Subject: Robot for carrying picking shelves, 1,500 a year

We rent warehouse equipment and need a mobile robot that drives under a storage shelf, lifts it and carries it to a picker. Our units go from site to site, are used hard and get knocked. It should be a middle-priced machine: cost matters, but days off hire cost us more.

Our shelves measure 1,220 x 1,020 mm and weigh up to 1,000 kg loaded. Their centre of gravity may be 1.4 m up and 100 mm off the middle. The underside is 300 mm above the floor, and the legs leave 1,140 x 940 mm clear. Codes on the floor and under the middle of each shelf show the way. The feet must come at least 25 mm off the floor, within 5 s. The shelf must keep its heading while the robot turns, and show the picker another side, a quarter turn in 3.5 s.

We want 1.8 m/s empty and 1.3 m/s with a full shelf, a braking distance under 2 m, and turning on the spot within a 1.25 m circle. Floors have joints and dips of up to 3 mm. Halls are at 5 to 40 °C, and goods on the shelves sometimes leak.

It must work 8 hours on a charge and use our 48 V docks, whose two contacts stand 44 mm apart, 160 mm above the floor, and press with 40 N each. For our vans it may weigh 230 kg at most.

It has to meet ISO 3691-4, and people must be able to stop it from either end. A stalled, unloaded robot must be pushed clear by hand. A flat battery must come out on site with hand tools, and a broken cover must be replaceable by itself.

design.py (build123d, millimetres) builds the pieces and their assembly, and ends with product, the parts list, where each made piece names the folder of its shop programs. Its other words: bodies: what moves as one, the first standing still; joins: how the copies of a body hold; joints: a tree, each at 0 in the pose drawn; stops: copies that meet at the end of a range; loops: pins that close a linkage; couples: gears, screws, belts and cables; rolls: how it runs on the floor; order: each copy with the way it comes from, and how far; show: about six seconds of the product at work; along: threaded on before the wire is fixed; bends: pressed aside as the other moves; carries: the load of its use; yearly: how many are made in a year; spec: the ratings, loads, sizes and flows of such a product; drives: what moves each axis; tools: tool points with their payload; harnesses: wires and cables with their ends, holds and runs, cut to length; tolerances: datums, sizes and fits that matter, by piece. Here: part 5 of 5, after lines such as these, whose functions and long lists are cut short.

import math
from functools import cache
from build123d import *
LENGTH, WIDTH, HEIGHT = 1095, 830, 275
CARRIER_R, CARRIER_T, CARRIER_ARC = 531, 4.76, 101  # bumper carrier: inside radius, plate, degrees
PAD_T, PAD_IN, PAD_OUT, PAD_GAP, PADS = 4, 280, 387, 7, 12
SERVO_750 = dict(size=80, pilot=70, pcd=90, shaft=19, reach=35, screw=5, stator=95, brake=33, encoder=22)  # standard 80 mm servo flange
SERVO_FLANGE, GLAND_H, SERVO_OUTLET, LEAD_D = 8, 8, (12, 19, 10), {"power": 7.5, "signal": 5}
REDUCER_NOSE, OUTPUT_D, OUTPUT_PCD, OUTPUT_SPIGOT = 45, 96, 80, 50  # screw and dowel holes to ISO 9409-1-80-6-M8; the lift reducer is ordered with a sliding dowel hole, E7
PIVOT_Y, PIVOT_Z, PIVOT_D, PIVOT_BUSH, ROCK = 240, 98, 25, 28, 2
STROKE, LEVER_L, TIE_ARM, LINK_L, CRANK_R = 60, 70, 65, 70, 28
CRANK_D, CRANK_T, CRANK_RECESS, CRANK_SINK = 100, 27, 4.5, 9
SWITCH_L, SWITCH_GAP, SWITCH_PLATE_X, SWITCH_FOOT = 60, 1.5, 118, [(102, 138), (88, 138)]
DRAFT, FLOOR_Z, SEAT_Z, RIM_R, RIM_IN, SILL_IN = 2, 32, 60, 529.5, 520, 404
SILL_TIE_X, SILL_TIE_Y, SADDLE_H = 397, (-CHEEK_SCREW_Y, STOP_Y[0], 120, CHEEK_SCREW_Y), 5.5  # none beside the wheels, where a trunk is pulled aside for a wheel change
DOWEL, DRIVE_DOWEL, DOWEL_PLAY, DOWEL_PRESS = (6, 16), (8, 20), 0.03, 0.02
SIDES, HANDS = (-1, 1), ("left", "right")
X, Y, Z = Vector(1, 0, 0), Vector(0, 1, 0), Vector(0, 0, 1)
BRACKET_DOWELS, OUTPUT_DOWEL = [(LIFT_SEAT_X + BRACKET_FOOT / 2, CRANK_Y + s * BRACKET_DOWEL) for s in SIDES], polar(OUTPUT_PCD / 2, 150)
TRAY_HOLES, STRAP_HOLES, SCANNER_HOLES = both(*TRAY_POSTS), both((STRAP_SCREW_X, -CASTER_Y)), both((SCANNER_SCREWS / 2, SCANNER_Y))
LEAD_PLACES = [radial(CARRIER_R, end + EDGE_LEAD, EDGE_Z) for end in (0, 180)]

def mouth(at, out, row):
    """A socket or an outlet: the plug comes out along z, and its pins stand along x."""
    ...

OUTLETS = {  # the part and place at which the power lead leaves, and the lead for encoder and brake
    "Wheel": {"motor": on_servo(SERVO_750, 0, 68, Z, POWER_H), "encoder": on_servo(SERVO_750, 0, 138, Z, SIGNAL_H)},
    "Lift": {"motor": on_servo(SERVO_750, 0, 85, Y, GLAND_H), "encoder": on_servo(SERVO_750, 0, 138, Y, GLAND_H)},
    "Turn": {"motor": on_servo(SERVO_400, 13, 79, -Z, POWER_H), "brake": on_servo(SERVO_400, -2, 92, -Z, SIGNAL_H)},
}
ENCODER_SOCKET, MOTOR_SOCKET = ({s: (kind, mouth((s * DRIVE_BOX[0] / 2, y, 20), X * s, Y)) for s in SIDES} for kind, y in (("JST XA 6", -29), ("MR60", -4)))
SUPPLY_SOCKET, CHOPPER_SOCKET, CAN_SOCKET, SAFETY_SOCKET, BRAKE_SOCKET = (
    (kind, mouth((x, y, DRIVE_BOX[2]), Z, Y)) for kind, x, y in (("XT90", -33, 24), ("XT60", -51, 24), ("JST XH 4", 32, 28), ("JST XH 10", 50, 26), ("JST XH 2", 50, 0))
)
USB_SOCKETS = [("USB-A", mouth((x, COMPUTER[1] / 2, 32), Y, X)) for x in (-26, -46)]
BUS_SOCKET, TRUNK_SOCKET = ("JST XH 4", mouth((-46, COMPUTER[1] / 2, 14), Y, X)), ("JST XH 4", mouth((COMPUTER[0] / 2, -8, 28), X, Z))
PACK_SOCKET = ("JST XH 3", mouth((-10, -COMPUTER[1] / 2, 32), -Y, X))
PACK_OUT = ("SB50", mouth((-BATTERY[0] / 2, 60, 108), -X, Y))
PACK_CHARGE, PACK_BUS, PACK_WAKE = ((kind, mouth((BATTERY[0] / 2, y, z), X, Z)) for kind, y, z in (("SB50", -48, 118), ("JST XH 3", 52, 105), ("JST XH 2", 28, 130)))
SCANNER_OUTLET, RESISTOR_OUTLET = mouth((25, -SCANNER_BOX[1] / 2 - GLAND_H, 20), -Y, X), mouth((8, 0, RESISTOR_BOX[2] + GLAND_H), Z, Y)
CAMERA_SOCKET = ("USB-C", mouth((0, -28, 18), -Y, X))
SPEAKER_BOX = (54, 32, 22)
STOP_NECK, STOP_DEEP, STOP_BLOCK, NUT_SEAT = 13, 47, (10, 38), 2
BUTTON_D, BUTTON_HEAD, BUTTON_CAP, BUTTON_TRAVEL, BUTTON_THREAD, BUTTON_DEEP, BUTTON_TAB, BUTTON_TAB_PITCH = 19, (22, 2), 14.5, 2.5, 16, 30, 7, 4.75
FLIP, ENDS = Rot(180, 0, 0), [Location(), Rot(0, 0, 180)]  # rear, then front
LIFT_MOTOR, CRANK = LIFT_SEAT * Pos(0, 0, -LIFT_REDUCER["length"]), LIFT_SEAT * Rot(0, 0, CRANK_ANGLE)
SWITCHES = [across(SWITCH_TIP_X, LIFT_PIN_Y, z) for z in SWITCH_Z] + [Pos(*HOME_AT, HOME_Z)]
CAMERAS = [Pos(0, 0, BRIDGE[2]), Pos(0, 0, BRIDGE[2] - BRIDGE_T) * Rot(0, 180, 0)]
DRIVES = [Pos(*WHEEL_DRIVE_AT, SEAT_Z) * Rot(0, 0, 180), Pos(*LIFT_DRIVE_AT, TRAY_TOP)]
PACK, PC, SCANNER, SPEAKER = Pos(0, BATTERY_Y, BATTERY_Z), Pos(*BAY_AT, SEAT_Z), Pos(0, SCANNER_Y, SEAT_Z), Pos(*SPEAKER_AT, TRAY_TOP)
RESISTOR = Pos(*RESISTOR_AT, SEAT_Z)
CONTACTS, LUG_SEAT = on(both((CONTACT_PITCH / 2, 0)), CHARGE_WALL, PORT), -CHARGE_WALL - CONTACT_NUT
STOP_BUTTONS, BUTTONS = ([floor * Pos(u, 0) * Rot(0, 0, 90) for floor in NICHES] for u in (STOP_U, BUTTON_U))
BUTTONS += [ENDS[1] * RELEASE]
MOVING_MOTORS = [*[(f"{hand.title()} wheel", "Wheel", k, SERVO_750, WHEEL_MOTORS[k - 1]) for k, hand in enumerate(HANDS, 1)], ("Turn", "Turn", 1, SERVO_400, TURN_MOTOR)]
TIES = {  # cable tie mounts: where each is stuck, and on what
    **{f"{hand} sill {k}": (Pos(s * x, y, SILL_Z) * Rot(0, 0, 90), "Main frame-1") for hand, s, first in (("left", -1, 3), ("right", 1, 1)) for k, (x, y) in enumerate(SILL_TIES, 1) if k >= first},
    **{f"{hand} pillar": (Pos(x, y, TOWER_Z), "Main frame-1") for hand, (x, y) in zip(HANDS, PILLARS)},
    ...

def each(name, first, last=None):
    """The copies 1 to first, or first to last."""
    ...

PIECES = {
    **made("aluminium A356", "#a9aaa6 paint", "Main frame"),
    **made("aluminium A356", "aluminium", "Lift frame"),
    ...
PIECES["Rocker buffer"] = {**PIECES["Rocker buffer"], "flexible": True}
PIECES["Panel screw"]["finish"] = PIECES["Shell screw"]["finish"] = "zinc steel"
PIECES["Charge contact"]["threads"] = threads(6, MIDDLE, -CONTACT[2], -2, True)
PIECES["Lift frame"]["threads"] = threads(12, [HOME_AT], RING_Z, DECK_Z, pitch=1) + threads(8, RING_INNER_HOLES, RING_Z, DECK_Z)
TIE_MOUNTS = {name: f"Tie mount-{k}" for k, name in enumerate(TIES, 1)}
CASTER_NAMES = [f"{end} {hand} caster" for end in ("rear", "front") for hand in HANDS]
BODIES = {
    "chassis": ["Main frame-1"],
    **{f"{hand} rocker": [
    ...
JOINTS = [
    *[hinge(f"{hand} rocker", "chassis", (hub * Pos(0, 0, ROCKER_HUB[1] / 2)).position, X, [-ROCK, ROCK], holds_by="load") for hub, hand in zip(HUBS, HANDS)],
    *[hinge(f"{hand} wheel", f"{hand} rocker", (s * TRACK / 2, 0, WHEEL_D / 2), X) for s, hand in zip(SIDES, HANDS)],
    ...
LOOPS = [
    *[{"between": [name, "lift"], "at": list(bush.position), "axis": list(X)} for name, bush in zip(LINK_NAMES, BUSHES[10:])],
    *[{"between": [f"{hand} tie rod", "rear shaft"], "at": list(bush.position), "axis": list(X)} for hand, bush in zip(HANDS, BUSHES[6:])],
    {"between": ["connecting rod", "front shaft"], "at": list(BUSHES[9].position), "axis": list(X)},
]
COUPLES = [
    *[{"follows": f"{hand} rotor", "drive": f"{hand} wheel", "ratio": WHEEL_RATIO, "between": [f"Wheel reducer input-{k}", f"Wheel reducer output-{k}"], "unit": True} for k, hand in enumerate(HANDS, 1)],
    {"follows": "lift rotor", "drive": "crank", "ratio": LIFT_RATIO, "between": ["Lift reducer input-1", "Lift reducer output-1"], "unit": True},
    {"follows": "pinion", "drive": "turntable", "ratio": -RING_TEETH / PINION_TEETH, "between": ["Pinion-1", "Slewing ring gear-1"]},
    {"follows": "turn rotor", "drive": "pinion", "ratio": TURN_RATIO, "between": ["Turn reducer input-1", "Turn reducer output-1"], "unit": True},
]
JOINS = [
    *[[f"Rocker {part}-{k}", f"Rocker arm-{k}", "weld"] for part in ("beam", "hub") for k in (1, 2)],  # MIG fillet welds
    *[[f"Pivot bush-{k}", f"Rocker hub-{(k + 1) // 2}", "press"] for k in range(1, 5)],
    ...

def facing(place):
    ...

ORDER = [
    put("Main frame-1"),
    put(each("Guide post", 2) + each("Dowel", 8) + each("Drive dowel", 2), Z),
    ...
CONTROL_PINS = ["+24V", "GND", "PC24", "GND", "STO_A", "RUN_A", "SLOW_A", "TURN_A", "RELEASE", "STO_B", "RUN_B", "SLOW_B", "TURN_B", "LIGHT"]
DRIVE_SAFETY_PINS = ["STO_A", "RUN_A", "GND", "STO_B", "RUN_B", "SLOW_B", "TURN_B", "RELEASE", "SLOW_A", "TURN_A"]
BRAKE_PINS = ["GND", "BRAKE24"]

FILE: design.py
LINK_PINS = ["+24V", "GND", "PC24", "GND", "RUN_A", "A4", "WARN", "RUN_B", "B4", "LIGHT"]
SCANNER_PINS = ["SCANNER", "GND", "OSSD_A", "SLOW_A", "TURN_A", "WARN", "TURN_B", "SLOW_B", "OSSD_B"]
COLOURS = {
    "+24V": "red", "PC24": "pink", "SCANNER": "red", "GND": "black", "LIGHT": "violet", "A4": "yellow", "B4": "orange", "STO_A": "yellow", "STO_B": "orange",
    "RUN_A": "white", "RUN_B": "green", "OSSD_A": "white", "OSSD_B": "green", "SLOW_A": "brown", "SLOW_B": "blue", "RELEASE": "grey", "WARN": "grey",
    "TURN_A": "white-brown", "TURN_B": "white-blue", "BRAKE24": "white-red",
}
LAID_EARLY, LAID_LATE = "Tie mount-1", "Bumper edge-2"  # before the lift frame, and before the shell


def end(copy, by, place, **words):
    return {"on": copy, "by": by, "at": list(place.position), "out": list(facing(place)), "row": list(place.x_axis.direction), **words}


def plug(copy, frame, socket, **words):
    return end(copy, socket[0], frame * socket[1], **words)


def header(board, ref, copy=1, **words):
    return {"board": f"{board} board-{copy}", "ref": ref, **words}

def tied(bundle, *names):
    """Cable ties on their mounts, round a bundle of that diameter."""
    return {name: {"tie": TIE_MOUNTS[name], "at": list((TIES[name][0] * Pos(0, 0, SADDLE_H + bundle / 2)).position), "along": list(TIES[name][0].x_axis.direction)} for name in names}


def on_post(k, side, bundle):
    x, y = TRAY_HOLES[k - 1]
    return {"post": {"tie": f"Tray post-{k}", "at": [x, y + side * (5 + bundle / 2), 110], "along": list(Z)}}


def run(cover, *way):
    return {"via": [list(p) if isinstance(p, tuple) else p for p in way], **({"cover": cover} if cover else {})}


def wires(a, first, b, second, size, amps, *nets):
    """Wires from pin to pin in order, from those two pins on. nets: name and colour."""
    return [[net.split()[0], f"{a}.{first + k}", f"{b}.{second + k}", f"{size} {net.split()[1]}", amps] for k, net in enumerate(nets)]


def coloured(nets):
    return [f"{net} {COLOURS[net]}" for net in nets]


def cable(kind, d, a, b, first, amps, *nets):
    return {"kind": kind, "d": d, "from": a, "to": b, "cores": [[net.split()[0], str(1 + k), str(first + k), net.split()[1], amps] for k, net in enumerate(nets)]}


def lead(name, after, a, b, way, holds=None, cover=None, **conductors):
    """A harness with two ends."""
    return {"name": name, "after": after, "ends": {"a": a, "b": b}, "holds": holds or {}, "runs": [run(cover, "a", *way, "b")], **conductors}


def motor_leads(name, axis, k, servo, frame, after, drive, side, power_way, signal_way):
    power, signal = (end(f"{axis} {part}-{k}", "lead", frame * outlet) for part, outlet in OUTLETS[axis].items())
    power_way, signal_way = ([f"{name} {kind} outlet" if h == "outlet" else h for h in way] for kind, way in zip(LEAD_D, (power_way, signal_way)))
    power_holds, signal_holds = (tied(bundle, *[h for h in way if h in TIES]) for bundle, way in zip(LEAD_D.values(), (power_way, signal_way)))
    unit, tag = (f"Servo drive-{drive}", DRIVES[drive - 1]), name.upper().replace(" ", "_")
    size, amps, brake = ("AWG14 silicone", 19, 0.48) if servo is SERVO_750 else ("AWG16 silicone", 11, 0.3)
    cores = [f"{tag}_{net}" for net in ("5V red", "0V black", "DATA+ green", "DATA- yellow", "BRAKE+ brown", "BRAKE- blue")]
    return [
        lead(f"{name} power", after, power, plug(*unit, MOTOR_SOCKET[side]), power_way, power_holds, "braid", wires=wires("a", 1, "b", 1, size, amps, f"{tag}_U red", f"{tag}_V yellow", f"{tag}_W blue")),
        lead(f"{name} signal", after, signal, plug(*unit, ENCODER_SOCKET[side]), signal_way, signal_holds, cables=[cable("6x0.14 screened robot cable", 5, "a", "b", 1, brake, *cores)]),
    ]


def bumper_plug(k, side, **words):
    """One half of the inline pair between a bumper's lead and its trunk; it lies on the frame's floor."""
    return end("Main frame-1", "JST SM 4", ENDS[k - 1] * mouth((386, -312, FLOOR_Z + 3.4), Y * side, X), **words)


def corner_ends(k):
    """The stop button's two pairs of terminals, the bumper's plug and the light above them."""
    terminals = [STOP_BUTTONS[k - 1] * mouth((0, s * STOP_BLOCK[1] / 2, 8 - STOP_DEEP), Y * s, X) for s in SIDES]
    return {
        **{name: end(f"Stop button contacts-{k}", "ferrule", place, pitch=STOP_BLOCK[0]) for name, place in zip(("stop_in", "stop_out"), terminals)},
        "bumper": bumper_plug(k, 1),
        "light": header("Light", "J1", k),
    }


def bumper_wires(a, first, b, n):
    return wires(a, first, b, 1, "AWG24", 0.05, f"A{n + 1} brown", f"B{n + 1} white", f"A{n + 2} blue", f"B{n + 2} black")


def stop_chain(board, n):
    """Both channels, from stage n through the stop button and then the bumper."""
    return (wires(board, 1, "stop_in", 1, "AWG24", 0.05, f"A{n} yellow", f"B{n} orange") + wires(board, 3, "stop_out", 1, "AWG24", 0.05, f"A{n + 1} yellow", f"B{n + 1} orange")
            + bumper_wires(board, 5, "bumper", n))


def button_tabs(k, count=2):
    """Along the button's x the tabs are normally open, common and normally closed; a pair of wires takes the first two."""
    return end(f"Push button body-{k}", "spade 2.8", BUTTONS[k - 1] * mouth(((count - 3) * BUTTON_TAB_PITCH / 2, 0, -BUTTON_DEEP - BUTTON_TAB), -Z, X), pitch=BUTTON_TAB_PITCH)


def switch_tail(k):
    return end(f"Proximity switch-{k}", "lead", SWITCHES[k - 1] * mouth((0, 0, -SWITCH_L), -Z, X))


def switch_cable(a, first, net):
    return cable("3x0.14 robot cable", 3.3, a, "b", first, 0.02, "SENSORS brown", "GND blue", f"{net} black")


LAMP, CAN = ("+24V red", "LIGHT violet"), ("CANH yellow", "CANL green")
WHEEL_DRIVE, LIFT_DRIVE = (("Servo drive-1", DRIVES[0]), ("Servo drive-2", DRIVES[1]))
HARNESSES = [
    *[h for motor, s, hand in zip(MOVING_MOTORS, SIDES, HANDS) for h in motor_leads(
        *motor, LAID_EARLY, 1, -s, [16, "outlet", 210, (s * 240, -90, 90), (s * 200, -124, 76), f"{hand} power", 50], [20, "outlet", 142, (s * 170, -82, 84), f"{hand} signal", 60])],
    *motor_leads("Lift", "Lift", 1, SERVO_750, LIFT_MOTOR, LAID_EARLY, 2, -1, [185, (-200, 272, 194), (-236, 335, 178)], [150, (-240, 266, 194), (-232, 318, 178)]),
    *motor_leads(*MOVING_MOTORS[2], LAID_LATE, 2, 1,
                 [39, "outlet", 305, (295, 224, 169), (355, 284, 164), (295, 344, 157), "turn power 1", 98, "turn power 2", 96, "turn power 3", 98],
                 [26, "outlet", 240, (332, 282, 162), (285, 328, 155), "turn signal 1", 98, "turn signal 2", 93, "turn signal 3", 112]),
    {
        "name": "Wheel supply", "after": LAID_EARLY,
        "ends": {"feed": header("Power", "J2"), "drive": plug(*WHEEL_DRIVE, SUPPLY_SOCKET), "control": header("Power", "J6"), "safety": plug(*WHEEL_DRIVE, SAFETY_SOCKET),
                 "brakes": plug(*WHEEL_DRIVE, BRAKE_SOCKET)},
        "holds": {**tied(12, "left pillar", "wheel drive"), "fork": {"at": [-90, -152, 118], "along": [0.8, -0.6, 0]}},
        "runs": [
            run("braid", "feed", 155, (-272, -142, 140), (-255, -100, 134), "left pillar", 176, "wheel drive", 135, (-4, -134, 122), (16, -156, 148), "drive"),
            run("sleeve", "control", 225, (-335, -190, 108), (-296, -150, 116), (-262, -98, 124), "left pillar", 145, (-140, -110, 122), "fork"),
            run(None, "fork", 65, (-60, -172, 116), "safety"), run(None, "fork", 55, (-60, -152, 114), "brakes"),
        ],
        "wires": wires("feed", 1, "drive", 1, "AWG8 silicone", 38, "GND black", "WHEELS red") + wires("control", 1, "safety", 1, "AWG24", 0.02, *coloured(DRIVE_SAFETY_PINS))
        + wires("control", len(DRIVE_SAFETY_PINS) + 1, "brakes", 1, "AWG22", 0.96, *coloured(BRAKE_PINS)),
    },
    lead("Resistor lead", LAID_EARLY, end("Brake resistor-1", "lead", RESISTOR * RESISTOR_OUTLET), plug(*WHEEL_DRIVE, CHOPPER_SOCKET), [105, (82, -176, 134)], cover="braid",
         wires=wires("a", 1, "b", 1, "AWG14 silicone", 7, "CHOPPER- white", "CHOPPER+ red")),
    {
        "name": "Centre loom", "after": LAID_EARLY,
        "ends": {
            **{f"camera{k}": plug(f"Camera-{k}", CAMERAS[k - 1], CAMERA_SOCKET, keyed="by length") for k in (1, 2)},
            **{f"usb{k}": plug("Computer-1", PC, USB_SOCKETS[k - 1], keyed="either port serves") for k in (1, 2)},
            "bus": plug("Computer-1", PC, BUS_SOCKET), "drive": plug(*WHEEL_DRIVE, CAN_SOCKET),
        },
        "holds": tied(8, "right pillar"),
        "runs": [
            run(None, "camera1", 240, (35, -85, 144), (125, -92, 130), "right pillar", 120, (266, -106, 108), "usb1"),
            run(None, "camera2", 235, (35, -80, 114), (125, -84, 122), "right pillar", 105, (252, -106, 108), "usb2"),
            run("twisted", "drive", 290, (-20, -150, 118), (40, -120, 120), (125, -100, 124), "right pillar", 145, (256, -104, 112), (264, -132, 80), "bus"),
        ],
        "wires": wires("bus", 1, "drive", 1, "AWG22", 0.3, "PC24 pink", "GND black", *CAN),
        "cables": [{"kind": "USB cable", "d": 3.5, "from": f"camera{k}", "to": f"usb{k}", "amps": 0.4} for k in (1, 2)],
    },
    {
        "name": "End switches", "after": LAID_EARLY,
        "ends": {"down": switch_tail(1), "up": switch_tail(2), "b": header("Motion", "J4")},
        "holds": {"fork": {"at": [58, 205, 70], "along": list(Y)}, **on_post(2, -1, 6)},
        "runs": [run(None, "down", 64, (56, 170, 60), "fork"), run(None, "up", 108, (60, 172, 132), (60, 180, 90), "fork"), run(None, "fork", 140, (88, 282, 72), "post", 145, (100, 297, 150), (99, 336, 188), "b")],
        "cables": [switch_cable("down", 1, "LIFT_DOWN"), switch_cable("up", 4, "LIFT_UP")],
    },
    lead("Scanner lead", LAID_EARLY, end("Laser scanner-1", "lead", SCANNER * SCANNER_OUTLET), header("Safety", "J6"), [195, (50, 382, 78), (80, 430, 72), (90, 480, 78), "post", 150, (90, 496, 150), (72, 486, 184), (42, 472, 188)],
         on_post(4, 1, 5), "sleeve", wires=wires("a", 1, "b", 1, "AWG24", 0.17, *coloured(SCANNER_PINS))),
    lead("Speaker lead", LAID_EARLY, end("Speaker-1", "lead", SPEAKER * mouth((SPEAKER_BOX[0] / 2, 0, 14), X, Y)), header("Motion", "J6"), [130, "speaker tie", 150, (70, 476, 166), (104, 446, 188)],
         tied(3, "speaker tie"), "twisted", wires=wires("a", 1, "b", 1, "AWG24", 0.4, "SPK+ red", "SPK- black")),
    lead("Board link", LAID_EARLY, header("Safety", "J2"), header("Motion", "J1"), [65, (67, 405, 190)],
         wires=wires("a", 1, "b", 1, "AWG22", 1.1, *coloured(LINK_PINS[:4])) + wires("a", 5, "b", 5, "AWG24", 0.12, *coloured(LINK_PINS[4:]))),
    lead("Lift drive bus", LAID_EARLY, header("Motion", "J3"), plug(*LIFT_DRIVE, CAN_SOCKET), [235, (60, 374, 184), (10, 404, 190), (-60, 414, 190), (-86, 416, 208)], cover="twisted",
         wires=wires("a", 1, "b", 1, "AWG22", 0.3, "+24V red", "GND black", *CAN)),
    lead("Lift drive safety", LAID_EARLY, header("Safety", "J5"), plug(*LIFT_DRIVE, SAFETY_SOCKET), [105, (-26, 394, 186), (-56, 402, 190), (-72, 403, 200)], cover="sleeve",
         wires=wires("a", 1, "b", 1, "AWG24", 0.02, *coloured(DRIVE_SAFETY_PINS[:5]))),
    lead("Release lead", LAID_LATE, button_tabs(3), header("Safety", "J7"), [120, (-95, 445, 192), (-55, 464, 188)], cover="sleeve", wires=wires("a", 1, "b", 1, "AWG24", 0.01, "BUTTON red", "RELEASE grey")),
    lead("Home switch", LAID_LATE, switch_tail(3), header("Motion", "J5"), [80, (172, 238, 167), "motor tie", 220, (275, 250, 167), (305, 281, 162), (275, 312, 156), "home tie", 140, (165, 322, 178), (146, 348, 190)],
         tied(3.3, "motor tie", "home tie"), cables=[switch_cable("a", 1, "HOME")]),
    lead("Battery lead", LAID_LATE, plug("Battery-1", PACK, PACK_OUT), header("Power", "J1"), [170, (-255, -286, 146)], cover="braid", wires=wires("a", 1, "b", 1, "AWG8 silicone", 45, "GND black", "BAT red")),
    {
        "name": "Charge lead", "after": TIE_MOUNTS["charge tie"],  # its lugs are tightened before the battery goes in
        "ends": {**{name: end(f"Charge contact-{k}", "ring M6", CONTACTS[k - 1] * mouth((0, 0, LUG_SEAT), -Y, -Z)) for k, name in enumerate(("minus", "plus"), 1)}, "pack": plug("Battery-1", PACK, PACK_CHARGE, after=LAID_LATE)},
        "holds": tied(12, "charge tie"),
        "runs": [run(None, "minus", 110, (0, -476, 114), "charge tie"), run(None, "plus", 60, "charge tie"), run("braid", "charge tie", 225, (140, -472, 124), (190, -438, 152), "pack")],
        "wires": wires("minus", 1, "pack", 1, "AWG8 silicone", 50, "CHARGE- black") + wires("plus", 1, "pack", 2, "AWG8 silicone", 50, "CHARGE+ red"),
    },
    lead("Battery bus", LAID_LATE, plug("Computer-1", PC, PACK_SOCKET), plug("Battery-1", PACK, PACK_BUS), [120, (272, -304, 116), "tower", 95], tied(3.5, "tower"), "twisted",
         wires=wires("a", 1, "b", 1, "AWG24", 0.05, "GND black", "PACK_CANH yellow", "PACK_CANL green")),
    lead("Wake lead", LAID_LATE, button_tabs(1), plug("Battery-1", PACK, PACK_WAKE), [160, (210, -338, 158)], cover="sleeve", wires=wires("a", 1, "b", 1, "AWG24", 0.01, "WAKE white", "WAKE_RETURN black")),
    lead("Rear left light", LAID_LATE, header("Power", "J5"), header("Light", "J1", 3), [100, (-340, -296, 100), (-332, -320, 96)], cover="sleeve", wires=wires("a", 1, "b", 1, "AWG24", 0.06, *LAMP)),
    *[lead(f"{name} bumper lead", LAID_LATE, end(f"Bumper edge-{k}", "lead", LEAD_PLACES[k - 1] * mouth((0, 0, CARRIER_T), -Z, X)), bumper_plug(k, -1, mates=f"{hand} trunk.bumper", fitted_in_place=True), [78, (s * 366, s * -350, 42)],
           cover="sleeve", wires=bumper_wires("a", 1, "b", n)) for k, s, name, hand, n in ((1, 1, "Rear", "Right", 2), (2, -1, "Front", "Left", 0))],
    {
        "name": "Left trunk", "after": LAID_LATE,
        "ends": {"feed": header("Power", "J3"), "control": header("Power", "J4"), "drive": plug(*LIFT_DRIVE, SUPPLY_SOCKET), "safety": header("Safety", "J1"),
                 "brakes": plug(*LIFT_DRIVE, BRAKE_SOCKET), "front": header("Safety", "J3"), "reset": button_tabs(2, 3), **corner_ends(2)},
        "holds": {
            **tied(10, *[f"left sill {k}" for k in range(3, 7)]), **tied(11, "tray corner", "tray left"), **tied(9.5, "behind drive"),
            "low": {"at": [-362, 298, 112], "along": [0.5, 0.2, 0.8]}, "high": {"at": [-268, 304, 160], "along": list(X)},
        },
        "runs": [
            run(None, "feed", 160, (-364, -176, 130), (-394, -165, 86), "left sill 3"), run(None, "control", 130, (-378, -198, 104), (-397, -165, 72), "left sill 3"),
            run("braid", "left sill 3", 245, "left sill 4", 60, "left sill 5", 76, "left sill 6", 76, "low", 120, (-318, 301, 156), "high", 49, "tray corner", 115, (-206, 360, 154), "tray left", 135, (-180, 441, 157), "behind drive"),
            run("sleeve", "bumper", 95, (-380, 286, 52), (-372, 296, 84), "low"), run(None, "light", 115, (-318, 316, 192), "high"),
            run(None, "stop_in", 90, (-328, 312, 164), (-302, 310, 172), "high"), run(None, "stop_out", 105, (-262, 354, 150), (-236, 380, 154), "tray left"), run(None, "reset", 80, (-246, 368, 162), (-234, 388, 160), "tray left"),
            run(None, "tray left", 165, (-212, 436, 182), (-196, 424, 220), (-172, 408, 230), "drive"), run(None, "behind drive", 105, (-58, 426, 190), "safety"), run(None, "behind drive", 90, (-58, 442, 184), "front"),
            run("twisted", "behind drive", 120, (-74, 436, 176), (-68, 410, 188), (-70, 388, 196), "brakes"),
        ],
        "wires": wires("feed", 1, "drive", 1, "AWG12 silicone", 18, "GND black", "LIFT red") + wires("control", 1, "safety", 1, "AWG22", 1.1, *coloured(CONTROL_PINS[:4]))
        + wires("control", 5, "safety", 5, "AWG24", 0.06, *coloured(CONTROL_PINS[4:])) + stop_chain("front", 0)
        + wires("front", 9, "reset", 1, "AWG24", 0.03, "ARM white", "STORE grey", "START green") + wires("front", 13, "light", 1, "AWG24", 0.06, *LAMP)
        + wires("control", len(CONTROL_PINS) + 1, "brakes", 1, "AWG22", 0.78, *coloured(BRAKE_PINS)),
    },
    {
        "name": "Right trunk", "after": LAID_LATE,
        "ends": {"computer": plug("Computer-1", PC, TRUNK_SOCKET), "motion": header("Motion", "J2"), "rear": header("Safety", "J4"), "front_light": header("Light", "J1", 4), **corner_ends(1)},
        "holds": {
            **tied(7.5, *[f"right sill {k}" for k in range(1, 7)], "tray right"), **tied(6, "tray front"),
            "corner": {"at": [346, -302, 112], "along": list(Z)}, "rise": {"at": [338, 348, 138], "along": [-0.6, 0.5, 0.6]},
        },
        "runs": [
            run(None, "stop_in", 60, "corner"), run(None, "stop_out", 145, (274, -344, 151), (290, -310, 151), (332, -298, 142), "corner"), run(None, "light", 125, (338, -318, 192), (350, -304, 152), "corner"),
            run("braid", "corner", 110, (356, -302, 80), (378, -286, 68), "right sill 1", 76, "right sill 2", 58, "right sill 3", 245, "right sill 4", 60, "right sill 5", 76, "right sill 6", 140, (372, 306, 92), "rise", 145, (300, 368, 156), (250, 370, 157), "tray right", 125, (190, 450, 156), "tray front", 105, (72, 446, 182), "rear"),
            run("sleeve", "bumper", 65, (384, -284, 52), "right sill 1"), run("twisted", "computer", 75, (390, -215, 80), "right sill 2"),
            run(None, "front_light", 100, (340, 322, 94), (354, 322, 112), "rise"), run(None, "tray right", 100, (190, 430, 186), "motion"),
        ],
        "wires": stop_chain("rear", 2) + wires("motion", 1, "computer", 1, "AWG22", 1.1, "PC24 pink", "GND black") + wires("motion", 3, "computer", 3, "AWG22", 0.05, *CAN)
        + wires("motion", 5, "light", 1, "AWG24", 0.06, *LAMP) + wires("motion", 7, "front_light", 1, "AWG24", 0.06, *LAMP),
    },
]

product = {
    "name": "Shelf-lifting warehouse robot, 1000 kg",
    "yearly": 1500,
    "pieces": PIECES,
    "bodies": BODIES,
    "joins": JOINS,
    "joints": JOINTS,
    "loops": LOOPS,
    "couples": COUPLES,
    "stops": [
        {"joint": "lift", "at": 0, "between": ["Lift frame-1", "Rest pad-1"]},
        {"joint": "lift", "at": STROKE, "between": ["Lift frame-1", "Post buffer-1"]},
        *[{"joint": f"{hand} rocker", "at": angle, "between": [f"Rocker arm-{k}", f"Rocker stop-{k + n}"]} for k, hand in enumerate(HANDS, 1) for angle, n in ((ROCK, 0), (-ROCK, 2))],
    ],
    "bends": [[f"Rocker buffer-{k}", f"Rocker arm-{k}"] for k in (1, 2)],
    "drives": [
        # 2.39 N m x 15 x 0.95; 2 m/s on the 200 mm wheel. Fully loaded it takes 12 N m to roll, and 42 for the 4 s of speeding up at 0.5 m/s2
        # Lowered, the drive allows 2 m/s and its quick stop is 1.3 m/s2: 1.54 s and 1.54 m. Raised, it allows 1.5 m/s and stops at 0.8 m/s2 with 36 N m: 1.9 s and 1.41 m
        # In that stop the rear casters stay down under a full shelf whose centre is 1.4 m high and up to 170 ahead of the middle
        *[{"joint": f"{hand} wheel", "by": [f"Wheel motor-{k}", f"Wheel rotor-{k}"], "rated": 34, "peak": 100, "speed": 1146, "brake": True} for k, hand in enumerate(HANDS, 1)],
        # The motor turns the crank with 2.39 N m x 200 x 0.8; this is given as the force on the frame at mid-stroke, 31 mm a radian
        {"joint": "lift", "by": ["Lift motor-1", "Lift rotor-1"], "rated": 11800, "peak": 14000, "speed": 15, "brake": True},
        # 1.27 N m x 180 x 0.85; a full shelf takes 170 N m for a quarter turn in 3 s
        {"joint": "turntable", "by": ["Turn motor-1", "Turn rotor-1"], "rated": 194, "peak": 480, "speed": 90, "brake": True},
    ],
    "tools": [{"on": "Turntable plate-1", "at": [0, 0, HEIGHT], "payload_kg": 1000}],
    "carries": [{"on": each("Outer pad", PADS), "newtons": 9810}],
    "rolls": {"along": list(Y), "wheels": [[f"{hand} wheel", f"Tyre-{k}"] for k, hand in enumerate(HANDS, 1)] + [[f"{name} wheel", f"Caster wheel-{k}"] for k, name in enumerate(CASTER_NAMES, 1)]},
    "order": ORDER,
    "tolerances": {  # the crank goes on to the reducer's spigot and into its dowel hole at once; recess and dowel hole are cut in one set-up
        "Crank": {
            "general": "ISO 2768-mK",
            "datums": [[0, -(OUTPUT_SPIGOT + OUTPUT_PCD) / 4, 0], [0, OUTPUT_SPIGOT / 2, CRANK_RECESS / 2]],
            "features": [{"at": point, "size": "H7", "position": 0.025} for point in ([0, OUTPUT_SPIGOT / 2, CRANK_RECESS / 2], [*OUTPUT_DOWEL, DRIVE_DOWEL[1] / 4])],
        },
    },
    "harnesses": HARNESSES,
    "show": [
        {"move": {"roll": 400}, "seconds": 1.2},
        {"move": {"lift": STROKE}, "light": True, "seconds": 1.5},
        {"move": {"turntable": 90}, "seconds": 1.5},
        {"move": {"roll": 0}, "seconds": 1.2},
        {"move": {"lift": 0}, "seconds": 1.2},
    ],
    "spec": {"size": [WIDTH, LENGTH, HEIGHT], "grams": 180000, "volts": 48, "run_hours": 8},
}
